**Background**
Small machine shops still pay people to take loose steel parts out of boxes. They want a complete robot work cell that picks the parts, set down beside an existing line. We build robots and special machines. We mill, turn, weld, cut sheet, wire and assemble in house, and have regular suppliers for castings, mouldings, extrusions, gears, plastics, coatings and circuit boards. The arm is to be our own product.

**Goals**
- Find and pick flanged steel hubs lying at random: flange 48 x 7 mm, neck 26 mm, 30 mm high, 0.17 kg. Grip with 70 N a finger.
- Carry 10 kg including tooling, with at least 1.15 m of reach for later jobs, repeating within 0.2 mm.
- Hold two totes of 397 x 297 x 147.5 mm, 300 N in all. They change places in 6 s without a person.
- Press down on a part near the front left corner with 80 N, anywhere in 150 mm of travel.

**Constraints**
- 200 cells a year, at a middle price.
- At most 1.8 m wide, 2.3 m long and 2.6 m high with everything shut, and 500 kg.
- Floors are up to 10 mm out of level.
- Operators change totes at the front many times a shift, with both hands full. Nobody may reach moving parts from any side (ISO 13857). Technicians need access from one side and the rear.
- The control cabinet stands apart. It gives 48 V, fused at 25 A, with about 350 W in usual work, and 24 V. The site gives air at 6 bar.
- The tool face follows ISO 9409-1-50-4-M6.
- Workshop air with dust and some splashing: IP54 for the arm.

## Design

**What the brief loads**

The payload alone puts 10 x 9.81 x 1.15 = 113 N m on the shoulder at the required reach. The arm's own links roughly double that. The hub weighs under 2 N, so the gripper is sized by the 70 N, not by lifting.

**Fitting two totes, an arm and a press into one bay**

1. *A turntable exchanges the totes.* A slide that moves two totes past one picking place, at their 348 mm pitch, sweeps 2 x 348 + 297 = 993 mm. A half turn needs a 780 mm disc, whose rim lies 11 mm outside the totes' corners. One fixed scanner then watches one picking place. It hangs on two stems, so it can't turn, 1150 mm above the deck.

2. *The arm stands behind the table on a pedestal.* Hanging it from the roof would put its 330 N m peak into single 40 mm bars at 2.2 m height, and the frame would need braces across its door openings. The pedestal is a 140 x 6 mm steel tube, bolted through the deck into two 80 mm high bearers. Its bending stress is 330,000 / 81,100 = 4 MPa, so it is sized for stiffness.

3. *The frame is slotted aluminium profile on a 40 mm grid.* A welded steel frame would need machining and paint, and fixed places for every bracket. The slots take rails, panes, hinges and cable clips anywhere.

**An arm from three joint sizes**

4. *Two large, one medium and three small joints,* linked by a passive elbow tee and two tubes. Six different joints would fit the loads more closely, but at 200 arms a year each would be a short run. Reach is 612 + 572.3 + 115.7 = 1300 mm.

5. *Strain wave gears at 100:1, with frameless motors.* They leave a hollow shaft for the cables, which planetary gears of this ratio don't readily do.

| Joint | Needed | Rated | Peak |
|---|---|---|---|
| Shoulder, full reach | about 250 N m (estimate) | 137 | 330 |
| Elbow, full reach | about 110 N m (estimate) | 67 | 150 |
| Wrist, 10 kg at 0.3 m | 29 N m plus links | 40 | 56 |

   The large motor turns at 120 x 100 / 6 = 2000 rpm. It must give 330 / 100 = 3.3 N m before losses. Crossed roller bearings carry the tilting load in one row.

6. *Each brake drops a pin into a four-toothed star.* The star sits in a slip clutch set at 3.8 N m in the large joints, above the motor's peak, so a sudden stop doesn't shock the gear. Power holds the pin clear, so a power cut brakes the arm.

7. *A second encoder reads each output.* One step of 18 bits at full reach is 2π x 1300 / 262,144 = 0.03 mm.

8. *The upper arm is a 110 x 3 mm tube,* bonded and pinned to turned ends. At the bored ends, 2.5 mm thick, the peak gives 330,000 / 22,200 = 15 MPa, and about three times that beside the pin hole.

**Gripping a hub by neck or flange**

9. *An electric wedge gripper.* Air would need a hose along six turning joints. The 200 N actuator moves the wedge 12 mm while each jaw moves 9 mm: 200 x 12 / 9 / 2 = 133 N a finger before friction, about 70 N after it (estimate). Stepped vees open to 54 mm for the flange and 36 mm for the neck.

**Turning and pressing**

10. *The table has a self-locking worm motor and a 22:88 toothed belt.* It turns at 30 / 4 = 7.5 rpm, or 45°/s. Disc and full totes have about 2.5 kg m², so a 0.5 s ramp takes 2.5 x 0.785 / 0.5 = 4 N m, against 22 N m rated.

11. *The press is a lever driven by a 25 mm air cylinder.* A cylinder straight above the part would stand in the arm's way. The worst place is the low end of the stroke: 245 x 0.119 / 0.313 = 93 N at the tip. The tip travels about 180 mm.

**Keeping people out while the front stays open**

12. *A light curtain at the front, glazing elsewhere.* A front door would have to be opened with full hands. Two doors on the right side and one at the rear have coded switches. The left wall and roof are fixed.

13. *The panes are 4 mm polycarbonate.* They total 9.4 m² and 45 kg. Glass 6 mm thick would weigh 141 kg and take the cell to about 561 kg.

**Leads that survive a full turn**

14. Supply and bus run from board to board through the hollow shafts, with slack to twist a turn each way. The wrists have five loose thin wires a pole, because thick ones would not bear that twist over so short a length. Air, valve and table leads leave through slit grommets in the left wall. Roof leads lie on the left top bar, in notches of the roof panes. The valve vents both sides of the cylinder in a stop.

**Making**

- Joint housings and tee: sand-cast A356 with 1.5 mm stock on machined faces. Die-casting tools don't pay at 200 to 600 a year, and milling from solid wastes most of the block.
- Gear cases, flanges, shafts, adapters: turned. Bearing seats that must agree are cut in one chucking.
- Caps: moulded ABS, 2.2 mm walls.
- Frame: extruded 6063, sawn, tapped M8 in its cores, with 7 mm holes for the key.
- Lower panels: cut from 2 mm aluminium sheet. Clear panes: routed.
- Pedestal: cut and welded steel, its top faced after welding.
- Gripper parts: milled; jaws and wedge in steel, the body in aluminium.
- Bought: gear sets, motors, bearings, seals, encoders, scanner, tool changer, table motor, cylinder, valve, curtain, switches, hinges and feet.

**Assembly and service**

1. Slide posts and legs onto the floor frame; screw on the floor panel and the feet; slide the lower panels and the deck frame down the slots.
2. Lay the planks; bolt down pedestal, turntable and press.
3. Build and test each joint on the bench.
4. Couple the arm from the base outward with radial screws, and stretch a rubber band over each coupling; draw the finished links through; fit heat plates and caps.
5. Fit the tool, left wall, scanner, curtain and doors.
6. Lay the leads, push in the grommets, and screw down the roof last.

For service, three screws free a cap; the drive board lies under it, behind the heat plate. A joint comes off by the radial screws under its bands.

**Check against the brief**

| Target | Verdict |
|---|---|
| 10 kg, 1.15 m | Met for reach, 1300 mm, though the walls stand 0.67 to 0.9 m from the arm, so only toward the corners can it be used. Tooling takes 2.3 kg. At 1.15 m as at full reach, shoulder and elbow exceed their rated torque but not their peak, so steady work there would shorten the gears' life. Will the buyer's later jobs need it? Larger gears would add weight and cost. The load stays open until the buyer answers |
| 0.2 mm | To be tested |
| Hubs, 70 N | Opening met: 54 mm for the 48 mm flange, 36 mm for the 26 mm neck; force, and finding and picking at random, to be tested |
| Two totes, 300 N | Met: a full tote bends the disc at its pulley with 150 x 174 / (116 x 10² / 6) = 14 MPa, and it yields at about 240; the bearing is good for 50.9 kN |
| Exchange in 6 s | 4.5 s plus a slow creep onto the sensor; to be tested |
| 80 N over 150 mm | Force and travel met: 93 N, about 180 mm. **Seat missing:** nothing yet holds the part under the finger, whose lowest point is about 450 mm above the deck. A seat must be added on the lever's post, clear above the totes as they turn and are lifted out. The finger rises only 180 mm, too little for the upright gripper to set a part down under it, so how parts get there is to be worked out |
| Size | Met: 1.60 x 2.08 x 2.28 m of the 1.8 x 2.3 x 2.6 m allowed, with handles and feet screwed out; the curtain will add length, up to 2.3 m |
| 500 kg | Near the limit, so to be weighed. The sum is about 465 kg, which leaves 35 kg for the press seat and what closes the gaps round the curtain |
| Floor 10 mm out | Met: 15 mm each way |
| Guarding | Above the deck, sides, rear and roof are closed but for small gaps. The doors have switches but no locks, so the arm must stop before a hand from an opened door reaches it; if its measured stopping time is too long for that, locks must be added. **Front missed:** the disc's rim is 80 mm behind the curtain, and a hand at 2 m/s covers that in 40 ms. The curtain must move forward, and every gap between it and the frame must be closed, as must the 33 mm now open above it. What carries it there and closes the gaps is to be worked out. Within 2.3 m of length it can stand about 0.3 m from the rim, so table, arm and press must stop in 0.3 / 2 = 0.15 s, about 0.05 s of it for curtain and controls (estimate): to be measured, and the arm slowed if it takes longer. In a stop the table is set to brake in 0.1 s, with 2.5 x 0.785 / 0.1 = 20 N m of its 40 N m peak, as slowing it would cost the 6 s. The press must vent past its throttles, which hold back its air; how, without making its usual strokes too fast, is to be worked out |
| Access | The front is open for the totes, but once the curtain has moved, their middles lie 0.3 + 0.39 = 0.69 m behind it: whether people can lift 150 N there is to be tried. Met on the right, by two doors, and at the rear, by one. It has a handle like theirs, as it lies flush between the posts and its magnet holds it with 40 N |
| 48 V, 350 W | 48 x 7.3 = 350 W, an estimate to be tested. **Peak power open:** two large joints at peak torque and full speed would take 2 x 330 x 2.09 = 1380 W, over the fuse's 25 x 48 = 1200 W, so the drives need a shared limit, which is to be worked out |
| 24 V and 6 bar | Met: the table takes 3 A at 24 V, guards and valve 1 A, and the cylinder gives its 295 N at 6 bar |
| Tool face | Met: four M6 on a 50 mm circle, 63 mm spigot, 31.5 mm recess, 6 mm pin hole |
| IP54 | Seals at every joint; to be tested |
| Middle price | Not costed; to be done for 200 cells a year before release |

Three trade-offs remain. The panes keep people out but won't stop the arm, which can reach them, so its software limits, which aren't set yet, must be safety-rated and lie inside them by its stopping distance, which is to be measured. At the front they must keep the arm behind the disc's rim. A 150 N push bows a wall pane by 35 to 40 mm (estimate). That draws its edges in by 8 x 40² / 3 / 940 = 5 mm in all, and each stands 10 mm deep in its slot, so it stays in. The roof must not be walked on. Someone may still climb up to a lead, so nine bars cross the roof with gaps of at most 160 mm: three would leave gaps of 560 mm, and a body passes slots over 180 mm (ISO 13857). A person of 100 kg over the middle of the right top bar bends it with 981 x 1920 / 4 / 5200 = 91 MPa, about half of what it yields at.

I haven't drawn the curtain's move, the press seat or the press's faster venting yet, so the model that follows lacks them. They, the stopping times and distances, and all else that is still open above hold up its release.

design.py (build123d, millimetres) builds the pieces and their assembly, and ends with product, the parts list, where each made piece names the folder of its shop programs. Its other words: bodies: what moves as one, the first standing still; joins: how the copies of a body hold; joints: a tree, each at 0 in the pose drawn; stops: copies that meet at the end of a range; loops: pins that close a linkage; couples: gears, screws, belts and cables; order: each copy with the way it comes from, and how far; show: about six seconds of the product at work; yearly: how many are made in a year; spec: the ratings, loads, sizes and flows of such a product; drives: what moves each axis; tools: tool points with their payload; harnesses: wires and cables with their ends, holds and runs, cut to length; tolerances: datums, sizes and fits that matter, by piece. Part 1 of 5:

FILE: design.py
"""Cobot bin-picking work cell: a six-axis 10 kg arm with gripper, a 3D scanner, a turntable with two totes and a lever post in a profile frame."""

import math
from collections import defaultdict
from functools import partial
from types import SimpleNamespace

from build123d import *


X, Y, Z = Vector(1, 0, 0), Vector(0, 1, 0), Vector(0, 0, 1)
UP = (Align.CENTER, Align.CENTER, Align.MIN)
DOWN = (Align.CENTER, Align.CENTER, Align.MAX)

# Screws and fits. The screws in the joints are class 12.9; they, the wedge's screw, the set screws, the table's flags and the panel sockets are set in threadlocker.
PITCH = {2: 0.4, 3: 0.5, 4: 0.7, 5: 0.8, 6: 1, 8: 1.25, 10: 1.5, 12: 1.75, 16: 2}
TAP_DRILL = {3: 2.5, 4: 3.3, 5: 4.2, 6: 5, 8: 6.8, 10: 8.5, 12: 10.2, 16: 14}
CLEAR = {3: 3.4, 4: 4.5, 5: 5.5, 6: 6.6, 8: 9}
HEAD = {3: 5.5, 4: 7, 5: 8.5, 6: 10, 8: 13}
COUNTERBORE = {3: 5.8, 4: 7.5, 5: 9, 6: 11, 8: 15}
COUNTERSINK = {3: 6.8, 4: 9.1, 5: 11.3, 6: 13.6, 8: 18}
SLIP, PRESS, SNUG, BOND = 0.04, 0.03, 0.01, 0.2  # on the diameter: play of a pilot, interference of a press fit and of a bearing's seat, room for adhesive
SHRINK = 0.09  # the stator's shrink fit: 50 K of warming takes 0.055 of it in the largest housing
WAVE_FIT = {"Large": 0.05, "Medium": 0.04, "Small": 0.03}  # the wave generator goes on warm; its fit carries the motor's peak torque ten times over
LEAD_IN = 0.5
PINNED_PLAY = 0.1  # of a pilot beside a dowel, and of a pair of dowels in jig-drilled holes
SEAT_DEPTH = 0.02  # plus or minus, on the two depths of an output bearing's seat

BASE_AT = Vector(689, 1077, 1131)
SHOULDER_HEIGHT, SHOULDER_OFFSET, UPPER_ARM, ELBOW_OFFSET, FOREARM, WRIST_STEP, TOOL_REACH = 127.3, 176, 612, 127.8, 572.3, 115.7, 92.2
FOREARM_DROP, ELBOW_FOLD = 30, 165
RANGES = {"elbow": [side * ELBOW_FOLD - 90 - FOREARM_DROP for side in (-1, 1)]}  # every module turns 360 each way, but here the wrist meets the shoulder
UPPER_TUBE, FORE_TUBE, TUBE_WALL, TUBE_PLUG = 110, 85, 3, 25
BORED_WALL, TUBE_PIN = 2.5, (4, 6)

# Sizes common to all joint modules
STOCK, BLEND = 1.5, 3
RUNNING_GAP, SLIDE_RING = 0.5, 1.5
CLAMP_GAP, INNER_SEAL, WAVE_HUB = 0.3, 4, 2  # under the clamp disc, which bears on the inner ring alone; section of the seal on the cable tube; hub below the wave generator
RETAINER_LIP, RETAINER_PLAY, RETAINER_GAP = 2.5, 0.25, 0.15  # round the output bearing's outer ring, which may be 0.1 under its width and is still clamped before the lip meets the gear case
CASE_PIN, BOSS_PIN, PIN_ANGLE = (3, 16), (2.5, 8), 90
PLATE_PILOT, SEAT_PLAY = 3.5, 0.02  # the front plate's skirt over the circular spline, and the bond gap of its bearing: the wave generator runs within 0.02 of the spline's axis, 0.03 with every play to one side
RIM_RELIEF = (6, 1)  # width and depth of the groove that keeps the front plate 1.2 from the flexspline's rim
STAR, STAR_TEETH, BRAKE_PIN, BRAKE_STROKE, BRAKE_ANGLE = 1.5, 4, 3, 2.5, 135  # at full speed a gap takes 3.9 ms or more to pass, and the pin 2.8 ms to fall
# The drive backs the star off the pin and gives the coil 48 V for 50 ms: 3.7 N across the stroke cold, 2.4 N hot. At 15 % duty, 0.7 W, it then holds 3.3 N.
COIL_OHMS, PIN_SPRING, PIN_PULL = 72, 1.2, 2.4
SOLENOID, SOLENOID_FOOT, SOLENOID_SCREWS, COIL_PINS = (11, 12, 18), (6.5, 4), ((-1, -9.5), (-1, 9.5)), ((-4, -4.5), (-4, 4.5))  # about the brake pin; foot: width and height
LINING, HUB_FLANGE, SPRING_CONE, CODE_DISC, CLIP = 0.5, 1.6, 0.3, 1, (0.6, 0.4, 1.6)  # clip: thickness, depth of its groove, width
GUIDE, GUIDE_FOOT, GUIDE_SCREWS = (7, 7), (2.5, 11, 18), ((6.5, -4.5), (6.5, 4.5))  # about the brake pin: nose width and height; foot from, to and width
CODE_RING, READER, READER_GAP = 3, 1.5, 0.5
BOARD, LOW_POST, POST, HEAT_PLATE = 1.6, 8, 6, 1.5
GROMMET, SUPPLY_X, BUS_X, BUS_BORE = 10, 1.4, -3, 1.7  # the grommet's groove, and its two ways
SUPPLY_BORES = (5, 5, 3.3, 3.3, 3.3, 1.5)  # of the grommets, from the base outward
CAP_WALL, GASKET, CAP_WASHER = 2.2, 1, 0.8
CASE_SCREWS, SPLINE_SCREWS, BOSS_SCREWS, LEAD_ANGLE, RATIO = 8, 12, 8, -10, 100
SOCKETS = {"axis": (0, 28), "axis bus": (-8.5, 28), "tool": (8, 28), "port": (24.5, 16), "port bus": (16.4, 13), "motor": (22, -16)}  # on the smallest board; they spread with the posts' circle
BRIDGE_AT, BRIDGE = (-6, -25), (18, 11)  # the six transistors under their thermal pad
HEAT_BLOCK, BLOCK_SCREWS, BLOCK_PAD = (24, 14, 7), ((-7, 0), (7, 0)), 1.2  # from under the larger bridges into the casting: 10 W warm them by about 30 K


def module(**sizes):
    """A joint module: z along its axis toward the cap, x along the side port. Adds the levels of the stack, from the output inward."""
    j = SimpleNamespace(**sizes)
    j.neck, j.seat = j.d - 2, j.d - 4
    j.socket = j.seat - 2 * j.screw
    j.face = -j.out + RUNNING_GAP
    j.end = j.face + SLIDE_RING
    j.roller_z = j.face + j.screw + 1
    j.disc_z = j.roller_z + j.roller[2]
    j.boss_z = j.disc_z + j.disc
    j.nut_z = j.boss_z + round(0.213 * j.gear, 1)
    j.head_z = j.nut_z + 2 * j.screw - 0.3 - j.boss_screw[1]
    j.spline_z = j.boss_z + j.cup
    j.plate_z = j.spline_z + j.spline[1] + 0.2
    j.skirt_z = j.plate_z - PLATE_PILOT
    j.shoulder_z = j.plate_z + j.screw + 1
    j.stack_z = j.shoulder_z + 0.5 + j.winding
    j.wall_z = j.stack_z + j.stack + j.winding + 0.5
    j.rear_z = j.wall_z - j.preload[1]
    j.floor_z = j.wall_z + j.ball[2] + 1
    j.star_z = j.floor_z + 1.4
    j.spring_z = j.star_z - SPRING_CONE - j.spring[0]
    j.code_z = j.star_z + STAR + LINING + HUB_FLANGE
    j.clip_z = j.code_z + CODE_DISC
    j.board_z = j.floor_z + LOW_POST
    j.ring_z = j.board_z + BOARD + READER + READER_GAP
    j.heat_z = j.board_z + BOARD + POST
    j.cap_z = j.heat_z + HEAT_PLATE + j.cap_post
    j.land = j.roller[0] + 8
    j.pin_r, j.reader_r, j.board_r, j.spread = j.ball[0] / 2 + 13, j.ball[0] / 2 + 4, j.post_r + 5, j.post_r / 33
    j.lead_r = (j.stator + j.air) / 4
    j.clamp_pcd = j.roller[0] - 2 * j.clamp_screw[0] - 0.5
    j.lip = round(j.ball[1] - (j.ball[1] - j.ball[0]) / 3, 1)
    j.sleeve, j.brake = j.ball[0] + 2.4, j.ball[0] + 15
    j.relief = math.ceil(j.gear * 2.522 + 1.9)
    j.brake_at = Rot(0, 0, BRAKE_ANGLE) * Pos(j.pin_r, 0, 0)
    j.guide_at = j.brake_at * Pos(0, 0, j.floor_z)
    j.block_at = Pos(BRIDGE_AT[0] * j.spread, BRIDGE_AT[1] * j.spread - 1, j.floor_z) if j.leads > 3 else None
    return j


# d, out, port, band, seam (height, slope) and crown (height, slope, edge radius) give the skin
# amps: lasting phase current, enough to hold the payload at full reach. preload: the wave washer's thickness, fitted and free height, and newtons.
# spring: thickness, free height and newtons of the brake's disc spring. The star slips at about 3.8, 1.7 and 0.75 N m: over the peak torque, under what the gear bears for a moment.
# plugs: of the supply, toward the axis and the port. bulk: number, microfarads and can of the link capacitors, which keep the ripple to 0.5, 0.5 and 1.1 V.
# clamp_screw: tightened to 3, 1.2 and 0.7 N m, which holds the output bearing's inner ring down to 630, 250 and 120 N m.
LARGE = module(name="Large", d=150, out=83, port=93, band=13, seam=(51, 21), crown=(83, 11, 14), screw=5, screws=12, web=6, case=140, case_pcd=129.5, case_screw=75, post_r=59, cap_post=14,
               roller=(80, 120, 16), disc=4, ball=(30, 42, 7), tube=(26, 22), gear=32, cup=23.8, spline=(110, 14, 100), boss=(52, 40), boss_screw=(8, 45), spline_screw=22,
               stator=115, stack=25, winding=6.5, air=87, hub=72, slots=24, poles=28, leads=6, rated=137, peak=330, speed=120, amps=12.8, gauge="AWG18", slip=0.08,
               preload=(0.5, 1.2, 2.1, 105), spring=(0.8, 1.7, 400), clamp_screw=(4, 30), plugs=("Mini-Fit", "Mini-Fit"), bulk=(3, 100, 10),
               grams=dict(spline=445, cup=178, wave=200, outer=402, inner=298, stack=549, windings=370, rotor=367))
MEDIUM = module(name="Medium", d=118, out=63.5, port=72, band=11, seam=(39, 22), crown=(69, 10, 11), screw=4, screws=10, web=5, case=109, case_pcd=99, case_screw=60, post_r=45, cap_post=POST,
                roller=(60, 90, 13), disc=3, ball=(25, 37, 7), tube=(20, 17), gear=25, cup=21.8, spline=(85, 10, 75), boss=(40, 30), boss_screw=(6, 35), spline_screw=16,
                stator=85, stack=13, winding=5.5, air=63, hub=51, slots=18, poles=20, leads=6, rated=67, peak=150, speed=180, amps=9, gauge="AWG20", slip=0.06,
                preload=(0.4, 1.1, 2, 80), spring=(0.6, 1.45, 205), clamp_screw=(3, 25), plugs=("PHD", "Mini-Fit"), bulk=(2, 100, 10),
                grams=dict(spline=210, cup=84, wave=95, outer=173, inner=127, stack=164, windings=168, rotor=120))
SMALL = module(name="Small", d=90, out=58, port=57.7, band=9, seam=(29, 24), crown=(55, 4, 6), screw=3, screws=8, web=3.5, case=83, case_pcd=75.5, case_screw=55, post_r=33, cap_post=POST,
               roller=(45, 70, 10), disc=3, ball=(20, 27, 4), tube=(16, 13), gear=20, cup=21.3, spline=(70, 7.5, 62), boss=(32, 24), boss_screw=(5, 30), spline_screw=12,
               stator=70, stack=10, winding=5, air=51, hub=40, slots=18, poles=20, leads=3, rated=40, peak=56, speed=180, amps=4.6, gauge="AWG22", slip=0.06,
               preload=(0.3, 0.8, 1.5, 34), spring=(0.5, 1.2, 110), clamp_screw=(3, 20), plugs=("PHD", "PHD"), bulk=(2, 22, 6),
               grams=dict(spline=130, cup=56, wave=60, outer=98, inner=72, stack=89, windings=103, rotor=72))
# The passive tee at the elbow: a medium socket toward the joint, a narrower port toward the forearm, and the medium cap
TEE = SimpleNamespace(name="Tee", d=MEDIUM.d, end=MEDIUM.out - ELBOW_OFFSET, port=74, neck=100, seat=98, socket=90, band=12, screw=4, screws=10,
                      seam=MEDIUM.seam, case=MEDIUM.case, post=25, floor_z=MEDIUM.cap_z - 25, window=64, relief=0.4, slip=MEDIUM.slip)
BASE_SIDE, BASE_FLANGE, BASE_BOLTS, BASE_SOCKET_Z, SUPPLY_THREAD = 150, 8, 120, 17.5, 20
SPOT_FACE, SOCKET_SEAT = 26, 72.5  # the supply socket's seat, left bare for the earth
SOCKET_COLLAR, SOCKET_HEXAGON, SOCKET_CORD, SOCKET_GROOVE = (25.5, 3.5), (24, 5), 1.5, (2, 1.15)  # the collar holds the hexagon out beyond flange and band
BASE_PINS, BASE_PIN, BASE_FLOOR = ((67, -46), (-67, 46)), (8, 16), 4
BASE_HEIGHT = SHOULDER_HEIGHT - LARGE.out
FLANGE_HEIGHT, FLANGE_FLOOR, TOOL_BOARD, TOOL_POST_R, TOOL_POST = TOOL_REACH - SMALL.out, 12.5, 56, 23, 5
ISO_SPIGOT, ISO_RECESS, ISO_CIRCLE, ISO_PIN = 63, 31.5, 50, 6  # ISO 9409-1-50-4-M6
TOOL_SOCKETS, TIE_Y, TIE_PITCH, TIE_HOLE = {"supply": (-4, -22.5), "bus": (4, -22.5)}, -6, 7, 2.8  # on the tool board
SOCKET_ANGLE, TOOL_SOCKET_Z = 135, 18.5  # both sockets look away from the doors

# Tool stack and gripper
STACK_D, STACK_CIRCLE, STACK_PILOT, ADAPTER, ADAPTER_WELL, SPACER, CHANGER_PLATE = 82, 72, 40, 18, 8.5, 11, 15
CHANGER_D, CHANGER_HEAD, CHANGER_FOOT, CHANGER_CIRCLE = 62, 31, 13, 44
GRIP_PLATE, GRIP_BODY, GRIP_BOLTS, GRIP_WELL = (56, 90, 13), (52, 85, 90), (40, 72), 50
ACTUATOR, JAW_BAR, JAW_NECK, JAW_LENGTH, JAW_Z, JAW_PLAY = (35, 32), (30, 12), 18, 36, 21, 0.1
LEAD_SLOT, LEAD_Z = (7, 18), 76
WEDGE, WEDGE_STROKE, JAW_STROKE, JAW_PIN, PIN_OPEN, PIN_INSET = (8, 48, 30), 12, 9, 5, 17, 6
FINGER_BOLTS, FINGER_LENGTH, COVER, COVER_BOLTS = (9, 23.5), 48, (44, 30, 1.5), (30, 20)
FINGER_VEES, VEE_WIDTH = ((1, 3, 26), (10, 2, 8)), 15  # face, depth and length from the tip: one vee opens to 36 for the hub's neck, one to 54 for its flange

# Frame: slotted profile on a 40 grid with 8 slots
WIDTH, LENGTH, HEIGHT, FLOOR_GAP = 1520, 2000, 2250, 80
GRID, SLOT, LIP, SLOT_DEPTH, CORE = 40, 8.2, 4.5, 12.25, 6.8
HALF = GRID / 2
BEARER_TOP, PLANK, PLANKS, PLANK_START = 855, (160, 28), 9, 100
DECK, SILL_TOP, BOTTOM_TOP, BEARER_LOW, ROOF_LOW = BEARER_TOP + PLANK[1], BEARER_TOP + GRID, FLOOR_GAP + 2 * GRID, BEARER_TOP - 2 * GRID, HEIGHT - GRID
CROSS_Y, ROOF_Y = (670, 1330), (620, 1000, 1380)
FALL_Y = (220, 420, 810, 1190, 1580, 1780)  # more roof bars, so that no gap is over 160 and nobody falls through
PEDESTAL_SPAN = 170
BEARER_Y = (PLANK_START + HALF, CROSS_Y[0], BASE_AT.Y - PEDESTAL_SPAN / 2, BASE_AT.Y + PEDESTAL_SPAN / 2, CROSS_Y[1], LENGTH - PLANK_START - HALF)  # the middle two carry the pedestal
SPINE_X, PROP_X, STRUT_Y = 1030, 1010, 1745
DOOR_GAP, HINGE_PITCH, HINGE_OUT, HINGE_SCREWS, HANDLE = 4, 590, 7, (-12, 12), (200, 72, 20, 35)  # handle: centres, reach, rod, bend radius
HANDLE_FOOT, HANDLE_SPLAY = 24, 50  # each handle leans toward its door's hinges
SWITCH, SWITCH_SCREWS, SWITCH_IN = (36, 26, 15), ((-11, 7), (11, 7)), 135  # inside the top bars, so far from each door's free edge
CURTAIN, CURTAIN_IN, CURTAIN_LUGS, CURTAIN_LUG = (20, 1280, 15), 17, (-500, 500), 6  # behind the front posts, so far to the left of their inner slots
CURTAIN_X, CURTAIN_Z = (3 * HALF, WIDTH - 3 * HALF), SILL_TOP + 2 + CURTAIN[1] / 2
TIE_BLOCK, TIE_BLOCK_X = (28, 18, 6), 1319
DOOR_HEIGHT, SIDE_DOOR, REAR_DOOR = ROOF_LOW - SILL_TOP - 2 * DOOR_GAP, (LENGTH - 2 * GRID - 3 * DOOR_GAP) / 2, WIDTH - 4 * GRID - 2 * DOOR_GAP
PANEL, PANEL_GRIP, KEEPER = 2, 10, 4
PANEL_SCREWS = [(x, y) for x in (-594, -297, 0, 297, 594) for y in (-295.5, 295.5)] + [(x, y) for x in (-668, 668) for y in (-230, 230)]
ROOF_SCREWS_Y, ROOF_SCREWS_X = (100, 520, 940, 1060, 1480, 1900), (550, 970)
FOOT_PLATE, LOCK_NUT, FOOT_SPAN, FLOOR_SCREWS = (70, 16), 8, (WIDTH - 2 * GRID, LENGTH - 2 * GRID), (WIDTH / 2, CROSS_Y[1] - CROSS_Y[0])
SPINDLE, SPINDLE_ROOM = (34, 60), (17, 34)  # start and length of a foot's thread; width and height of its room in post and leg: it levels 15 each way
PEDESTAL, PEDESTAL_WALL, PEDESTAL_TOP, PEDESTAL_FOOT, WASHER = 140, 6, 10, (220, 15), 1.6
PEDESTAL_X = (620, 780)
PEDESTAL_BOLTS = [(x - BASE_AT.X, y - BASE_AT.Y) for x in PEDESTAL_X for y in BEARER_Y[2:4]]  # through two deck slots into the bearers
SCANNER_AT, SCANNER, SCANNER_SOCKET, CLIP_Z = Vector(760, ROOF_Y[0], 2033), (66, 616, 56), 25.5, 5.5
STEM, STEM_X = ROOF_LOW - SCANNER_AT.Z - SCANNER[2] - 5, (-18, 18)  # two posts, so that the scanner can't turn

# Glazing of clear polycarbonate, in the slots of the doors and the left bays and under the roof's screws
PANE, PANE_ROOM, PANE_SQUEEZE, PANE_RIB = 4, 1.5, 0.35, 1  # thickness; room to grow in the gasket; squeeze of each of its lips; width of its rib
LEFT_BAY, LEFT_PANE_Z = (LENGTH - 3 * GRID) / 2, (SILL_TOP + ROOF_LOW) / 2
LEFT_PANE_Y = {"Left front pane": GRID + LEFT_BAY / 2, "Left rear pane": LENGTH - GRID - LEFT_BAY / 2}
ROOF_PANE_GAP, ROOF_HOLE, ROOF_WASHER = 4, 8, (18, 6.4)  # the two halves part over the middle bar, and grow in their wide holes
ROOF_NOTCHES, NOTCH_DEPTH = ((0, 120), (ROOF_Y[0] + HALF + CLIP_Z, 14), (LENGTH / 2, 68)), 85  # y and width: the roof's leads lie in them, on the left top bar
GROMMETS, GROMMET_RIM = {"Lead grommet": (20, 6), "Arm cable grommet": (32, 12)}, 1.5  # hole and bore: an M12 plug and the arm's M23 plug pass the holes
ENTRY_Z, DECK_CLIP_X = SILL_TOP + 30, GRID + 3 * HALF
ENTRIES = {"air supply": ("Lead grommet", 440, ENTRY_Z), "valve lead": ("Lead grommet", 490, ENTRY_Z), "table trunk": ("Lead grommet", 940, ENTRY_Z),
           "arm cable": ("Arm cable grommet", 1400, ENTRY_Z + 25)}  # y and z in the left wall

# Turntable
TABLE_AT, TABLE_D, TABLE_DISC, TABLE_PLATE = Vector(664, 524, DECK), 780, 10, (430, 380, 12)
TABLE_BOLTS = [(x - TABLE_AT.X, y) for x in (460, 860) for y in (-165, 165)]
RISER, SLEW, SLEW_CIRCLES, SLEW_SCREWS, PULLEY_HEIGHT = 35, (80, 165, 22), (97, 148), 10, 25.5
BELT_PITCH, BELT_WIDTH, BELT_LENGTH, BIG_TEETH, SMALL_TEETH = 8, 15, 960, 88, 22
GROOVE_DEPTH, GROOVE_ROOT, GROOVE_FLANK, TOOTH_TIP = 3.6, 2.63, 7, 1  # HTD 8M groove, ISO 13050: depth, root radius, flank angle and tip radius
MOTOR_AT, GEARBOX, MOTOR_BOLTS = Vector(110, -219.4, TABLE_PLATE[2]), (48, 80, 56), (62, 60)  # the centres suit the belt
MOTOR_SHAFT, KEY, KEY_SEAT, KEY_WAY = (14, 25), (5, 5, 20), 3, 2.3  # DIN 6885: the motor's peak puts 52 MPa on the steel pulley's keyway
PULLEY_SCREWS = ((0, MOTOR_SHAFT[0] / 2 - KEY_SEAT + KEY[1]), (6 * 360 / SMALL_TEETH, MOTOR_SHAFT[0] / 2))  # angle and radius of the tips: on the key and on the shaft
BELT_Z = 5 + BELT_WIDTH / 2  # above the table's bearing
BELT_SPAN, BELT_TURN = math.hypot(MOTOR_AT.X, MOTOR_AT.Y), math.degrees(math.atan2(MOTOR_AT.Y, MOTOR_AT.X))
GUARD, GUARD_WALL, GUARD_POST = (118, 35), (14, 20), (10, 2, RISER + SLEW[2])  # the ring ends 3.5 under the disc: no fingertip passes, ISO 13857
FLAG_PROUD = 0.5  # the flags are countersunk screws: their heads pass over the belt guard, and their tips stay clear of the totes
SENSOR_RAIL_AT, SENSOR_RAIL, SENSOR_Y, RAIL_BOLTS = Vector(170, -77, TABLE_PLATE[2]), (25, 200, 60), (-35, 50), 170
DISTRIBUTOR_AT, DISTRIBUTOR, SENSOR = Vector(150, 130, TABLE_PLATE[2]), (80, 30, 30), (16, 40, 18)
TOTE, TOTE_OFFSET = (297, 397, 147.5), 174
TOTE_FOOT = (275, 375, 15)
WORKPIECES = (-100, 135), (-45, 140), (10, 130), (-95, 78), (-38, 85), (20, 72), (-70, 28), (-10, 22), (70, 115)
TOTE_PIN, TOTE_PLAY = (12, 13, 8), 1  # head, height and shank: the cones lead a tote in from 6 aside
STOPS = [Vector(side * TOTE_OFFSET + sx * x, sy * y) for side in (-1, 1) for sx in (-1, 1) for sy in (-1, 1)
         for x, y in (((TOTE_FOOT[0] + TOTE_PIN[0]) / 2 + TOTE_PLAY, 120), (90, (TOTE_FOOT[1] + TOTE_PIN[0]) / 2 + TOTE_PLAY))]
PULLEY_PILOT, DISC_PIN = 3, (6, 12)

# Lever post: x along the lever, z up from the deck. The window closes to 7 mm on the lever, so the valve vents both sides of the piston when the light curtain or a door switch trips.
POST_AT, POST_TURN, LEVER_POST, LEVER_FOOT = Vector(210, 232, DECK), 21.5, (50, 100, 655), (145, 100, 15)
PIVOT_Z, PIVOT, WINDOW, LEVER, LEVER_ENDS, LEVER_FINGER = 562, 12, (515, 624), 50, (-118, 100), (17, 313, 20, 25)
CRANK, ANCHOR, CYLINDER_PIN, CYLINDER_BRACKET = 150, (-77, 357), 8, (20, LEVER_POST[1], 118)
FINGER_SCREWS, BRACKET_BOLTS, PIVOT_WELL = (60, 85), 80, (20, 2)
CLEVIS_FLANGE, CLEVIS_HEIGHT, CLEVIS_WIDTH, CLEVIS_NOSE, CLEVIS_BOLTS = (36, LEVER, 6), 32, 26, 11, (22, 37)
EYE, EYE_PLAY, CLEVIS_PIN = (20, 14), 0.2, (4, 12)  # the cylinder's eyes; two dowels set each clevis foot square
VALVE, VALVE_Z = (120, 18, 22), 230
CYLINDER, CYLINDER_LENGTH = (40, 24, 155), math.hypot(CRANK + ANCHOR[0], PIVOT_Z - ANCHOR[1])  # side, start and end of the barrel
FOOT_BOLTS = [((x - POST_AT.X + y * math.sin(math.radians(POST_TURN))) / math.cos(math.radians(POST_TURN)), y) for x, y in ((140, 40), (180, -36), (260, -28), (260, 18))]  # on three deck slots


# ---------------------------------------------------------------- features
HOLES = []  # the hole table of what has been built, for the drilling programs


def circle_of(diameter, count, z=0, start=0):
    return [Vector(diameter / 2, 0, z).rotate(Axis.Z, start + k * 360 / count) for k in range(count)]


def corners(x, y, z=0):
    return [Vector(sx * x / 2, sy * y / 2, z) for sx in (-1, 1) for sy in (-1, 1)]


def outline(plane, points):
    """A closed sketch through (u, v) corners; a third number chamfers that corner."""
    path = []
    for before, here, after in zip(points[-1:] + points[:-1], points, points[1:] + points[:1]):
        corner = Vector(here[:2])
        path += [corner + (Vector(other[:2]) - corner).normalized() * here[2] for other in (before, after)] if len(here) > 2 else [corner]
    if sum(a.cross(b).Z for a, b in zip(path, path[1:] + path[:1])) < 0:
        path.reverse()
    with BuildSketch(plane) as sketch:
        Polygon(*path, align=None)
    return sketch.sketch


def turned(*points, mode=Mode.ADD):
    """Revolves (diameter, z, chamfer) corners about z."""
    revolve(outline(Plane.XZ, [(p[0] / 2, *p[1:]) for p in points]), Axis.Z, mode=mode)


def ring(outer, inner, low, high, mode=Mode.ADD):
    turned((inner, low), (outer, low), (outer, high), (inner, high), mode=mode)


def rod(start, along, d, length, mode=Mode.ADD):
    add(Solid.make_cylinder(d / 2, length, Plane(start, z_dir=along)), mode=mode)


def holes(places, along, d, depth, tap=False, blind=False, ream=False, sink=0, bore=None, pitch=None):
    """Drills from each place along a direction ("in": toward the axis given with it). bore: a counterbore (diameter, depth). A blind hole ends in the drill's point."""
    tools = []
    drill = (d - pitch if pitch else TAP_DRILL[d]) if tap else d - 0.2 if ream else d
    reach = depth + (2 * (pitch or PITCH[d]) if tap else 1 if ream else 0) * blind
    mouth = [(bore[0], 0), bore, (d, bore[1])] if bore else [(sink, 0), (d, (sink - d) / 2)] if sink else [(d, 0)]
    tip = [(drill, depth), (drill, reach)] * (reach > depth) + [(0, reach + 0.3 * drill * blind)]
    tool = Solid.revolve(outline(Plane.XZ, [(u / 2, v) for u, v in [(0, 0), *mouth, (d, depth), *tip]]).face(), 360, Axis.Z)
    for at in map(Vector, places):
        way = (along[1] * at.dot(along[1]) - at).normalized() if isinstance(along, tuple) else along
        tools.append(Plane(at, z_dir=way).location * tool)
        HOLES.append(dict(at=at, along=way, d=d, depth=depth, drill=drill, reach=reach, tap=tap, blind=blind, ream=ream, sink=sink, bore=bore, pitch=pitch))
    add(tools, mode=Mode.SUBTRACT)


def sloped(height, slope):
    """The plane through (0, 0, height) that rises toward +x."""
    return Plane((0, 0, height), x_dir=X.rotate(Axis.Y, -slope), z_dir=Z.rotate(Axis.Y, -slope))


# ---------------------------------------------------------------- arm: castings and caps
def tee_skin(j):
    """Barrel and side port with their blend, long enough for the machining stock."""
    with BuildPart() as skin:
        with Locations(Location((0, 0, j.end - STOCK - 5), (0, 0, 180))):
            Cylinder(j.d / 2, j.d - j.end, align=UP)
        with BuildSketch(Plane((0, 0, 0), x_dir=Z, z_dir=X)):
            Circle(j.neck / 2)
        extrude(amount=j.port + STOCK)
        fillet(skin.edges().filter_by(GeomType.BSPLINE), BLEND)
        split(bisect_by=Plane.XY.offset(j.end - STOCK))
        split(bisect_by=sloped(*j.seam).offset(STOCK), keep=Keep.BOTTOM)
        rod((j.port - j.band + 0.3, 0, 0), X, j.seat + 4, j.band + STOCK - 0.3)
    return skin.part


def housing_casting(j):
    sleeve, top = j.case - 2, j.floor_z + STOCK
    with BuildPart() as chamber:  # the wires' way from the side port, round the motor's sleeve, to the board
        rod((0, 0, 0), X, j.socket - 4, j.port + STOCK)
        turned((0, -j.d), (j.d + 1, -j.d), (j.d + 1, j.shoulder_z + 3), (sleeve, j.shoulder_z + 18), (sleeve, top), (0, top), mode=Mode.SUBTRACT)
    with BuildPart() as casting:
        add(tee_skin(j))
        ring(sleeve, 0, 0, top)
        ring(j.case, 0, top, j.d, Mode.SUBTRACT)
        add(chamber.part, mode=Mode.SUBTRACT)
        turned((0, j.end - STOCK), (j.case - 2 * STOCK, j.end - STOCK), (j.case - 2 * STOCK, j.shoulder_z - STOCK, 2), (j.stator - 6, j.shoulder_z - STOCK),
               (j.stator - 6, j.wall_z - STOCK, 2), (j.ball[1] - 6, j.wall_z - STOCK), (j.ball[1] - 6, top), (0, top), mode=Mode.SUBTRACT)
    return casting.part


def port_screws(j, diameter):
    """The coupling screws round a side port."""
    return [Vector(j.port - j.band / 2, 0, diameter / 2).rotate(Axis.X, (k + 0.5) * 360 / j.screws) for k in range(j.screws)]


def machine_port_and_rim(j):
    """The side port's face, socket, band seat and screw holes, and the sloping rim for the cap."""
    with BuildPart() as cut:
        turned((0, j.port - j.band), (j.socket, j.port - j.band), (j.socket, j.port, LEAD_IN), (j.seat, j.port), (j.seat, j.port - j.band), (j.d + 4, j.port - j.band), (j.d + 4, j.port + 5), (0, j.port + 5))
    add(cut.part.rotate(Axis.Y, 90), mode=Mode.SUBTRACT)
    with BuildSketch(sloped(*j.seam)) as rim:
        Circle(j.d)
        Ellipse((j.case - 1.6) / 2 / math.cos(math.radians(j.seam[1])), (j.case - 1.6) / 2, mode=Mode.SUBTRACT)
    extrude(rim.sketch, 2 * STOCK, mode=Mode.SUBTRACT)
    with BuildSketch(sloped(*j.seam)) as high_side:
        with Locations((j.d / 2, 0)):
            Rectangle(j.d, 2 * j.d)
    extrude(high_side.sketch, 2 * STOCK, mode=Mode.SUBTRACT)
    holes(port_screws(j, j.seat), ("in", X), CLEAR[j.screw], j.screw + 1, sink=COUNTERSINK[j.screw] + 0.4)


def make_housing(j):
    with BuildPart() as housing:
        add(housing_casting(j))
        stack_end, seat_end = j.stack_z + j.stack, j.wall_z + j.ball[2]
        turned((0, j.end - 5), (j.d + 10, j.end - 5), (j.d + 10, j.end), (j.case, j.end, LEAD_IN), (j.case, j.shoulder_z), (j.stator - SHRINK, j.shoulder_z, LEAD_IN), (j.stator - SHRINK, stack_end),
               (j.stator - 3, stack_end), (j.stator - 3, j.wall_z), (j.ball[1] + SNUG, j.wall_z, 0.3), (j.ball[1] + SNUG, seat_end), (j.lip, seat_end), (j.lip, j.floor_z),
               (2 * j.post_r + 8, j.floor_z), (2 * j.post_r + 8, j.floor_z + 2 * STOCK), (0, j.floor_z + 2 * STOCK), mode=Mode.SUBTRACT)
        machine_port_and_rim(j)
        holes(circle_of(j.case_pcd, CASE_SCREWS, j.shoulder_z, 22.5), Z, j.screw, j.face + j.screw + j.case_screw - j.shoulder_z + 1.5, tap=True, blind=True)
        holes(circle_of(2 * j.post_r, 3, j.floor_z, 60), -Z, 3, j.ball[2] + 2.5, tap=True, blind=True)
        holes(circle_of(2 * j.lead_r, 1, j.floor_z, LEAD_ANGLE), -Z, 4.5 + j.leads / 2, j.ball[2] + 1)
        fixings = [j.guide_at * Pos(at) for at in GUIDE_SCREWS] + [j.block_at * Pos(at) for at in BLOCK_SCREWS if j.block_at]
        holes([at.position for at in fixings], -Z, 3, j.ball[2] + 1, tap=True)
        holes(circle_of(j.case_pcd, 1, j.shoulder_z, PIN_ANGLE), Z, CASE_PIN[0] + 0.1, 5, blind=True)
    return housing.part


def tee_casting():
    j = TEE
    with BuildPart() as casting:
        add(tee_skin(j))
        turned((0, j.end - STOCK), (MEDIUM.socket - 4, j.end - STOCK), (MEDIUM.socket - 4, j.end + 15), (j.case, j.end + 20), (j.case, -10), (j.window + 14, j.floor_z - 14), (j.window + 14, j.d), (0, j.d), mode=Mode.SUBTRACT)
        rod((0, 0, 0), X, j.socket - 4, j.port + STOCK, Mode.SUBTRACT)
        ring(j.case, 0, j.floor_z + STOCK, j.d, Mode.SUBTRACT)
        ring(j.case - 2, j.window + 12, j.floor_z - 13, j.floor_z + STOCK)  # collar for the cap's posts
    return casting.part


def make_elbow_tee():
    j, m = TEE, MEDIUM
    with BuildPart() as tee:
        add(tee_casting())
        turned((0, j.end + m.band), (m.socket, j.end + m.band), (m.socket, j.end, LEAD_IN), (m.seat, j.end), (m.seat, j.end + m.band + j.relief), (j.d + 4, j.end + m.band + j.relief), (j.d + 4, j.end - 5), (0, j.end - 5), mode=Mode.SUBTRACT)
        ring(2 * m.post_r + 8, 0, j.floor_z, j.floor_z + 2 * STOCK, Mode.SUBTRACT)
        machine_port_and_rim(j)
        socket_holes(m, j.end + m.band / 2)
        holes(circle_of(2 * m.post_r, 3, j.floor_z, 60), -Z, 3, 7, tap=True, blind=True)
    return tee.part


def socket_holes(j, z):
    holes(circle_of(j.seat, j.screws, z, 180 / j.screws), ("in", Z), CLEAR[j.screw], j.screw + 1, sink=COUNTERSINK[j.screw] + 0.4)


def cap_dome(j, wall=0):
    """The cap's outer body, or with a wall the room inside it."""
    with BuildPart() as dome:
        for plane, slope, radius in ((sloped(*j.seam).offset(GASKET), j.seam[1], j.d / 2 - wall), (sloped(*j.crown[:2]).offset(-wall), j.crown[1], j.d * 0.48 - wall)):
            with BuildSketch(plane):
                Ellipse(radius / math.cos(math.radians(slope)), radius)
        loft(ruled=True)
        fillet(dome.faces().filter_by(GeomType.PLANE).sort_by(Axis.Z)[-1].edges(), j.crown[2] - wall)
    return dome.part


def cap_wells(j):
    """The three screw wells."""
    with BuildPart() as well:
        turned((0, j.cap_z), (CLEAR[3], j.cap_z), (CLEAR[3] + 0.1, j.cap_z + 2), (6.2, j.cap_z + 2), (7.2, j.cap_z + 42), (0, j.cap_z + 42))
    return [Location(at) * well.part for at in circle_of(2 * j.post_r, 3, 0, 60)]


def make_cap(j):
    with BuildPart() as bosses:
        with Locations(*circle_of(2 * j.post_r, 3, j.cap_z, 60)):
            Cone(4.6, 5.2, 42, align=UP)
        add(cap_dome(j, CAP_WALL / 2), mode=Mode.INTERSECT)
    with BuildPart() as cap:
        add(cap_dome(j))
        add(cap_dome(j, CAP_WALL), mode=Mode.SUBTRACT)
        add(bosses.part)
        add(cap_wells(j), mode=Mode.SUBTRACT)
    return cap.part


def make_cap_gasket(j):
    stretch = 1 / math.cos(math.radians(j.seam[1]))
    with BuildPart() as gasket:
        with BuildSketch():
            Ellipse((j.d / 2 - 0.3) * stretch, j.d / 2 - 0.3)
            Ellipse(j.case / 2 * stretch, j.case / 2, mode=Mode.SUBTRACT)
        extrude(amount=1.5 * GASKET)  # closed-cell foam, squeezed by a third
    return gasket.part


def band_sizes(j):
    """Outside and bore: the band is stretched 2 % onto its seat."""
    return j.seat + 5, math.floor(0.98 * j.seat)


def make_band(j):
    with BuildPart() as band:
        ring(*band_sizes(j), 0, j.band)
    return band.part


def make_slide_ring(j):
    with BuildPart() as slide:
        ring(j.d, j.case - j.slip - 0.08, j.face, j.end)
    return slide.part


# ---------------------------------------------------------------- arm: inside the joints
def make_gear_case(j):
    outer, low, throat = j.case - j.slip, j.roller_z + RETAINER_LIP + RETAINER_GAP, j.gear * 2.54 + 3
    with BuildPart() as case:
        turned((j.roller[1], low, LEAD_IN), (outer, low, LEAD_IN), (outer, j.skirt_z, LEAD_IN), (j.spline[0], j.skirt_z, LEAD_IN), (j.spline[0], j.spline_z), (throat, j.spline_z),
               (throat, j.spline_z - 3 * j.screw), (j.roller[1] - 7, j.spline_z - 3 * j.screw - 2), (j.roller[1] - 7, j.disc_z), (j.roller[1], j.disc_z))
        holes(circle_of(j.case_pcd, CASE_SCREWS, j.skirt_z, 22.5), -Z, CLEAR[j.screw], j.skirt_z - low)
        holes(circle_of(j.spline[2], SPLINE_SCREWS, j.spline_z), -Z, j.screw, j.spline_screw - j.spline[1] + 1.5, tap=True, blind=True)
        holes(circle_of(j.case_pcd, 1, j.skirt_z, PIN_ANGLE), -Z, CASE_PIN[0] + 0.1, 5, blind=True)
    return case.part


def make_retainer(j):
    outer, seal, top = j.case - j.slip, j.roller[1] - 7, j.roller_z + RETAINER_LIP
    with BuildPart() as retainer:
        turned((seal, j.face, LEAD_IN), (outer, j.face, 0.3), (outer, top, LEAD_IN), (j.roller[1] + RETAINER_PLAY, top, 0.3), (j.roller[1] + RETAINER_PLAY, j.roller_z), (seal, j.roller_z))
        holes(circle_of(j.case_pcd, CASE_SCREWS, j.face, 22.5), Z, CLEAR[j.screw], top - j.face, bore=(COUNTERBORE[j.screw], j.screw))
    return retainer.part


def spigot_holes(j, z):
    holes(circle_of(j.socket, j.screws, z, 180 / j.screws), ("in", Z), j.screw, j.screw + 3, tap=True)


def make_output_flange(j):
    spigot, recess, low, floor = j.socket - j.slip, j.socket - 2 * j.screw - 4, -j.out - j.band, -j.out - j.web
    well, step = j.boss[1] + HEAD[j.boss_screw[0]] + 1, j.disc_z - j.screw - CLAMP_GAP
    with BuildPart() as flange:
        turned((recess, low), (spigot, low, LEAD_IN), (spigot, -j.out, 0.3), (j.land, -j.out), (j.land, j.roller_z, LEAD_IN), (j.roller[0], j.roller_z), (j.roller[0], step, LEAD_IN),
               (j.boss[0], step), (j.boss[0], j.boss_z, 0.3), (j.tube[0] + SLIP, j.boss_z, 0.3), (j.tube[0] + SLIP, j.roller_z), (j.tube[1], j.roller_z), (j.tube[1], j.head_z, 1),
               (well, j.head_z), (well, floor, 0.3), (recess, floor, 1.5))
        holes(circle_of(j.boss[1], BOSS_SCREWS, j.head_z, 22.5), Z, CLEAR[j.boss_screw[0]], j.boss_z - j.head_z)
        holes(circle_of(j.clamp_pcd, BOSS_SCREWS, floor, 22.5), Z, CLEAR[j.clamp_screw[0]], step - floor)
        holes(circle_of(j.boss[1] + 2, 1, j.boss_z, PIN_ANGLE), -Z, BOSS_PIN[0] - 0.02, 5, ream=True, blind=True)
        spigot_holes(j, -j.out - j.band / 2)
    return flange.part


def make_clamp_disc(j):
    """Piloted in the output bearing, and drawn down on its inner ring by screws of its own."""
    bore, pilot, low, high = j.boss[0] + 0.4, j.roller[0] - 0.1, j.disc_z - j.screw, j.boss_z - 0.5
    with BuildPart() as disc:
        turned((bore, low, 0.3), (pilot, low, 0.3), (pilot, j.disc_z), (j.land, j.disc_z, 0.3), (j.land, high, 0.3), (bore, high, 0.3))
        holes(circle_of(j.clamp_pcd, BOSS_SCREWS, low, 22.5), Z, j.clamp_screw[0], high - low, tap=True)
    return disc.part


def make_nut_ring(j):
    low, high = j.nut_z, j.nut_z + 2 * j.screw
    with BuildPart() as nut:
        turned((j.tube[0] - PRESS, low, 0.3), (j.boss[0], low, LEAD_IN), (j.boss[0], high, LEAD_IN), (j.tube[0] - PRESS, high, 0.3))
        holes(circle_of(j.boss[1], BOSS_SCREWS, low, 22.5), Z, j.boss_screw[0], high - low, tap=True)
    return nut.part


def make_cable_tube(j):
    top = j.ring_z + CODE_RING
    with BuildPart() as tube:
        turned((j.tube[1], j.roller_z), (j.tube[0], j.roller_z, 0.3), (j.tube[0], top, 0.3), (j.tube[1], top))
    return tube.part


def make_front_plate(j):
    """Shuts the gear's grease off from the motor, and carries the bearing that locates the rotor. Its skirt centres that bearing on the circular spline itself."""
    outer, pilot, seat, top, thick = j.case - j.slip, j.spline[0] + SNUG, j.ball[1] + SEAT_PLAY, j.plate_z + 1 + j.ball[2], j.shoulder_z - j.skirt_z
    with BuildPart() as plate:
        turned((j.ball[1] - 2.5, j.plate_z), (pilot, j.plate_z), (pilot, j.skirt_z, 0.3), (outer, j.skirt_z, 0.3), (outer, j.shoulder_z, LEAD_IN), (j.ball[1] + 7, j.shoulder_z),
               (j.ball[1] + 7, top, 0.3), (seat, top, 0.3), (seat, j.plate_z + 1), (j.ball[1] - 2.5, j.plate_z + 1))
        ring(j.relief, j.relief - 2 * RIM_RELIEF[0], j.plate_z, j.plate_z + RIM_RELIEF[1], Mode.SUBTRACT)
        holes(circle_of(j.case_pcd, CASE_SCREWS, j.skirt_z, 22.5), Z, CLEAR[j.screw], thick)
        holes(circle_of(j.case_pcd, 1, j.skirt_z, PIN_ANGLE), Z, CASE_PIN[0] - 0.02, thick, ream=True)
        for at in circle_of(j.spline[2], SPLINE_SCREWS, j.plate_z):  # blind pockets for the heads of the spline's screws
            rod(at, Z, HEAD[j.screw] + 1, j.screw, Mode.SUBTRACT)
    return plate.part


def clip_groove(j):
    """Diameter, from and to."""
    return j.ball[0] - 2 * CLIP[1], j.clip_z, j.clip_z + CLIP[0] + 0.05


def make_rotor_shaft(j):
    seat, step, hub, bore = j.ball[0] + SNUG, j.ball[0] + 2.2, j.hub + PRESS, j.tube[0] + 1
    front, low, high, top = j.plate_z + 1 + j.ball[2], j.stack_z - 2, j.stack_z + j.stack + 2, j.clip_z + 1.5
    with BuildPart() as shaft:
        turned((bore, j.spline_z - WAVE_HUB), (seat, j.spline_z - WAVE_HUB, 0.4), (seat, front), (step, front), (step, low), (hub, low, LEAD_IN), (hub, high), (j.hub + 3, high), (j.hub + 3, high + 1.5),
               (step, high + 1.5), (step, j.rear_z), (seat, j.rear_z), (seat, top, 0.3), (bore, top))
        ring(step, *clip_groove(j), Mode.SUBTRACT)
        holes(circle_of((j.hub + step) / 2, 8, high + 1.5), -Z, round((j.hub - step) / 2 - 4), high + 1.5 - low)  # lightening holes
    return shaft.part


def make_brake_star(j):
    with BuildPart() as star:
        with BuildSketch():
            Circle(j.pin_r - 4)
            with PolarLocations(j.pin_r - 3, STAR_TEETH):
                RectangleRounded(9, 5, 1)
            Circle(j.sleeve / 2 + 0.15, mode=Mode.SUBTRACT)
        extrude(amount=STAR)
    return star.part


def make_brake_collar(j):
    """Stands on the rear bearing's inner ring: the seat of the disc spring, and the stop of the brake hub."""
    bore, low = j.ball[0] + 0.06, j.rear_z + j.ball[2]
    with BuildPart() as collar_ring:
        turned((bore, low), (j.ball[0] + 2.2, low), (j.ball[0] + 2.2, j.floor_z - 0.7), (j.lip - 0.7, j.floor_z - 0.7), (j.lip - 0.7, j.spring_z), (bore, j.spring_z))
    return collar_ring.part


def make_brake_hub(j):
    """Pressed on down to the collar: its sleeve centres the star and sets the spring's height, its flange takes the lining and the code ring."""
    bore, under = j.ball[0] - PRESS, j.code_z - HUB_FLANGE
    with BuildPart() as hub:
        turned((bore, j.spring_z, 0.3), (j.sleeve, j.spring_z, 0.3), (j.sleeve, under), (j.brake, under), (j.brake, j.code_z), (j.sleeve, j.code_z), (j.sleeve, j.clip_z, 0.3), (bore, j.clip_z))
    return hub.part


def make_pin_guide():
    """Reaches over the star, and leads the brake's reaction from the pin into the housing."""
    (nose, high), (start, end, wide) = GUIDE, GUIDE_FOOT
    with BuildPart() as guide:
        with BuildSketch() as plan:
            with Locations(((start + end) / 2, 0)):
                RectangleRounded(end - start, wide, 2)
            SlotCenterPoint((start, 0), (0, 0), nose)
            fillet([v for v in plan.vertices() if abs(v.X - start) < 0.01 and abs(v.Y) < nose / 2 + 0.01], 2.2)
        extrude(amount=high)
        with Locations((start, 0, 0)):
            Box(wide, wide, LARGE.star_z - LARGE.floor_z + STAR + RUNNING_GAP, align=(Align.MAX, Align.CENTER, Align.MIN), mode=Mode.SUBTRACT)
        holes([(0, 0, high)], -Z, BRAKE_PIN + SLIP, high, ream=True)
        holes([(x, y, high) for x, y in GUIDE_SCREWS], -Z, CLEAR[3], high, sink=COUNTERSINK[3])
    return guide.part


def make_heat_block():
    with BuildPart() as block:
        Box(*HEAT_BLOCK, align=UP)
        holes([(x, y, HEAT_BLOCK[2]) for x, y in BLOCK_SCREWS], -Z, CLEAR[3], HEAT_BLOCK[2], sink=COUNTERSINK[3])
    return block.part


def solenoid_screws(j):
    return [(j.brake_at * Pos(at)).position for at in SOLENOID_SCREWS]

def make_drive_board(j):
    with BuildPart() as board:
        with BuildSketch():
            Circle(j.board_r)
            Circle(j.tube[0] / 2 + 1, mode=Mode.SUBTRACT)
            with Locations((j.lead_r + 15, 0)):  # notch for the motor leads and the wires from the side port
                Rectangle(40, 19 * j.spread, mode=Mode.SUBTRACT)
            with Locations(*circle_of(2 * j.post_r, 3, 0, 60), *solenoid_screws(j)):
                Circle(1.6, mode=Mode.SUBTRACT)
            with Locations(*circle_of(2 * j.pin_r, 1, 0, BRAKE_ANGLE)):
                Circle(BRAKE_PIN / 2 + 0.25, mode=Mode.SUBTRACT)
        extrude(amount=BOARD)
    return board.part


def make_heat_plate(j):
    with BuildPart() as plate:
        with BuildSketch() as sketch:
            Circle(j.board_r)
            with Locations((13 * j.spread + 40, 0)):  # clears the port and motor plugs and the capacitors
                RectangleRounded(80, 45 * j.spread, 4, mode=Mode.SUBTRACT)
            with Locations((10.5 - 50, 9.5 + 50)):  # clears the axis plug and the solenoid
                RectangleRounded(100, 100, 8, mode=Mode.SUBTRACT)
            with Locations(*circle_of(2 * j.pin_r, 1, 0, BRAKE_ANGLE)):
                Circle(9.5, mode=Mode.SUBTRACT)
            Circle(GROMMET / 2, mode=Mode.SUBTRACT)
            Rectangle(5.5, 12, align=(Align.CENTER, Align.MIN), mode=Mode.SUBTRACT)  # the links slip in and out here, with their plugs on
            with Locations(*circle_of(2 * j.post_r, 3, 0, 60)):
                Circle(CLEAR[3] / 2, mode=Mode.SUBTRACT)
        extrude(amount=HEAT_PLATE)
    return plate.part


# ---------------------------------------------------------------- arm: bought units of the joints
def make_circular_spline(j):
    with BuildPart() as spline:
        turned((j.gear * 2.545, 0), (j.spline[0], 0, 0.7), (j.spline[0], j.spline[1], 0.7), (j.gear * 2.545, j.spline[1]))
        with PolarLocations(j.spline[2] / 2, SPLINE_SCREWS):
            Hole(j.screw / 2 + 0.25)
    return spline.part


def make_flexspline(j):
    d, t, low, top = j.gear * 2.522, j.gear * 0.03, j.boss_z, j.spline_z + j.spline[1]
    with BuildPart() as cup:
        turned((j.tube[0], low), (j.boss[0], low), (j.boss[0], low + t / 2), (d - t, low + t / 2, 3 * t), (d - t, j.spline_z - t), (d, j.spline_z), (d, top), (d - 3 * t, top),
               (d - 3 * t, low + 1.5 * t, 2.5 * t), (j.boss[0], low + 1.5 * t), (j.boss[0], j.nut_z), (j.tube[0], j.nut_z))
        with PolarLocations(j.boss[1] / 2, BOSS_SCREWS, 22.5):
            Hole(CLEAR[j.boss_screw[0]] / 2, j.d)
        with PolarLocations(j.boss[1] / 2 + 1, 1, PIN_ANGLE):
            Hole(BOSS_PIN[0] / 2 + 0.05, j.d)
    return cup.part


def make_wave_generator(j):
    d, race, w, bore = j.gear * 2.42, j.gear * 2.08, j.spline[1] - 0.5, j.ball[0] + SNUG - WAVE_FIT[j.name]
    seal, low = j.tube[0] + 2 * INNER_SEAL, -WAVE_HUB - INNER_SEAL
    with BuildPart() as wave:
        turned((bore, -WAVE_HUB), (seal, -WAVE_HUB), (seal, low, 0.3), (j.ball[0] + 8, low), (j.ball[0] + 8, 0), (d, 0), (d, w), (race + 3, w), (race + 3, w / 2), (race - 3, w / 2),
               (race - 3, w), (race - 8, w), (race - 10, w / 2), (j.ball[0] + 8, w / 2), (j.ball[0] + 8, w), (bore, w))
    return wave.part


def make_ring(outer, inner, height):
    """Washers and bushes."""
    with BuildPart() as plain:
        ring(outer, inner, 0, height)
    return plain.part


def washer_sizes(j):
    """Outside and bore of the wave washer."""
    return j.ball[1] - 0.4, (j.ball[0] + j.ball[1]) / 2 + 0.4


def make_wave_washer(j):
    """Drawn 0.2 higher than its room; its free height is in the parts list."""
    d, (thick, room) = j.ball[1], j.preload[:2]
    crests = [(d * (k - 2) / 4, room - thick + 0.1 if k % 2 else -0.1) for k in range(-1, 6)]
    with BuildPart() as washer:
        with BuildSketch(Plane.XZ):
            with BuildLine():
                under = Spline(crests, tangents=((1, 0), (1, 0)))
                over = Spline([(x, z + thick) for x, z in crests], tangents=((1, 0), (1, 0)))
                Line(under @ 0, over @ 0)
                Line(under @ 1, over @ 1)
            make_face()
        extrude(amount=d, both=True)
        ring(*washer_sizes(j), -1, 2, Mode.INTERSECT)
    return washer.part


def make_brake_spring(j):
    """Drawn 0.1 higher than its room; its free height is in the parts list."""
    bore, thick, cone = j.sleeve + 0.2, j.spring[0], SPRING_CONE + 0.1
    with BuildPart() as spring:
        turned((bore, 0), (j.brake, cone), (j.brake, cone + thick), (bore, thick))
    return spring.part


def make_retaining_ring(j):
    bore = clip_groove(j)[0]
    with BuildPart() as clip_ring:
        ring(bore + 2 * CLIP[2], bore, 0, CLIP[0])
        Box(bore, 2, 2, align=(Align.MIN, Align.CENTER, Align.CENTER), mode=Mode.SUBTRACT)
    return clip_ring.part


def make_ball_ring(bore, outside, width, side):
    """One ring of a deep groove ball bearing; side 1 is the outer ring."""
    pitch, ball = (bore + outside) / 2, (outside - bore) / 4
    with BuildPart() as race:
        ring(outside if side > 0 else bore, pitch + 0.2 * side, 0, width)
        with Locations((0, 0, width / 2)):  # the row of balls is one bead on the inner ring
            Torus(pitch / 2, ball / 2 + 0.02 * side, mode=Mode.SUBTRACT if side > 0 else Mode.ADD)
    return race.part


def make_roller_ring(bore, outside, width, side):
    """One ring of a crossed roller bearing with its vee race; side 1 is the outer ring."""
    pitch, face = (bore + outside) / 2 + 0.1 * side, outside if side > 0 else bore
    with BuildPart() as race:
        turned((face, 0, 0.5), (pitch + 2 * side, 0), (pitch + 2 * side, width * 0.2), (pitch, width * 0.2), (pitch + width * 0.4, width / 2), (pitch, width * 0.8),
               (pitch + 2 * side, width * 0.8), (pitch + 2 * side, width), (face, width, 0.5))
    return race.part


def make_code_ring(j):
    with BuildPart() as code:
        ring(j.ball[0] + 13, j.tube[0] + 0.03, 0, CODE_RING)
        rod((0, 0, CODE_RING / 2), Y, 2, j.ball[0], Mode.SUBTRACT)
    return code.part


def make_shaft_seal(j):
    outer, w = j.roller[1] - 7, j.screw + 0.5
    with BuildPart() as seal:  # its lip is drawn as it lies on the shaft
        turned((j.land + 2, 0), (outer, 0), (outer, w), (outer - 2.5, w), (outer - 2.5, 1), (j.land + 3.5, 1), (j.land + 2, w - 0.5), (j.land, w - 1), (j.land, w - 1.6))
    return seal.part


def make_inner_seal(j):
    d, w = j.tube[0], INNER_SEAL
    with BuildPart() as seal:  # its lip faces the gear, and is drawn as it lies on the cable tube
        turned((d + 1.5, w), (d + 2 * w, w), (d + 2 * w, 0), (d + 2 * w - 2, 0), (d + 2 * w - 2, w - 1), (d + 3, w - 1), (d + 1.5, 0.5), (d, 1), (d, 1.6))
    return seal.part


def make_stator(j):
    with BuildPart() as stack:
        ring(j.stator, j.air, 0, j.stack)
        with PolarLocations(j.air / 2, j.slots):
            Box(2.4, 1.2, j.stack, align=UP, mode=Mode.SUBTRACT)
    return stack.part


def make_windings(j):
    outer, inner = j.stator - 4.4, j.air + 2.6
    with BuildPart() as windings:
        for root, tip in ((0, -j.winding), (j.stack, j.stack + j.winding)):
            turned((inner, root), (outer, root), (outer, tip, 1.5), (inner, tip, 1.5))
    return windings.part


def make_rotor(j):
    with BuildPart() as rotor:
        ring(j.air - 1.2, j.hub, -2, j.stack + 2)
        with PolarLocations(j.air / 2 - 0.6, j.poles):
            Box(5, 0.5, 3 * j.stack, mode=Mode.SUBTRACT)
    return rotor.part


def make_block(x, y, z):
    """Encoder readers and thermal pads."""
    with BuildPart() as block:
        Box(x, y, z, align=UP)
    return block.part


def make_solenoid():
    with BuildPart() as solenoid:
        Box(*SOLENOID, align=UP)
        fillet(solenoid.edges().filter_by(Axis.Z), 1.5)
        with BuildSketch():  # tapped foot
            SlotCenterPoint((SOLENOID_SCREWS[0][0], 0), SOLENOID_SCREWS[0], SOLENOID_FOOT[0])
            with Locations(*SOLENOID_SCREWS):
                Circle(1.5, mode=Mode.SUBTRACT)
        extrude(amount=SOLENOID_FOOT[1])
        turned((0, 0), (BRAKE_PIN + 0.5, 0), (BRAKE_PIN + 0.5, 3), (5.5, 3), (5.5, 11 + BRAKE_STROKE), (0, 11 + BRAKE_STROKE), mode=Mode.SUBTRACT)  # the plunger floats, and takes no side load
    return solenoid.part


def make_brake_pin():
    tip = LARGE.star_z + STAR + RUNNING_GAP - LARGE.board_z - BOARD
    with BuildPart() as pin:
        turned((0, tip), (BRAKE_PIN, tip, 0.2), (BRAKE_PIN, 3 + BRAKE_STROKE), (5, 3 + BRAKE_STROKE), (5, 11 + BRAKE_STROKE), (0, 11 + BRAKE_STROKE))
    return pin.part


def make_grommet(bore):
    rim, top = GROMMET + 2, HEAT_PLATE + 1.5
    with BuildPart() as grommet:
        turned((0, -1.5), (rim, -1.5, 0.5), (rim, 0), (GROMMET, 0), (GROMMET, HEAT_PLATE), (rim, HEAT_PLATE), (rim, top, 0.5), (0, top))
        for x, d in ((SUPPLY_X, bore), (BUS_X, BUS_BORE)):  # slit, so that it goes round finished links
            with Locations((x, 0, -2)):
                Cylinder(d / 2, 6, align=UP, mode=Mode.SUBTRACT)
                Box(0.1, rim, 6, align=(Align.CENTER, Align.MAX, Align.MIN), mode=Mode.SUBTRACT)
    return grommet.part
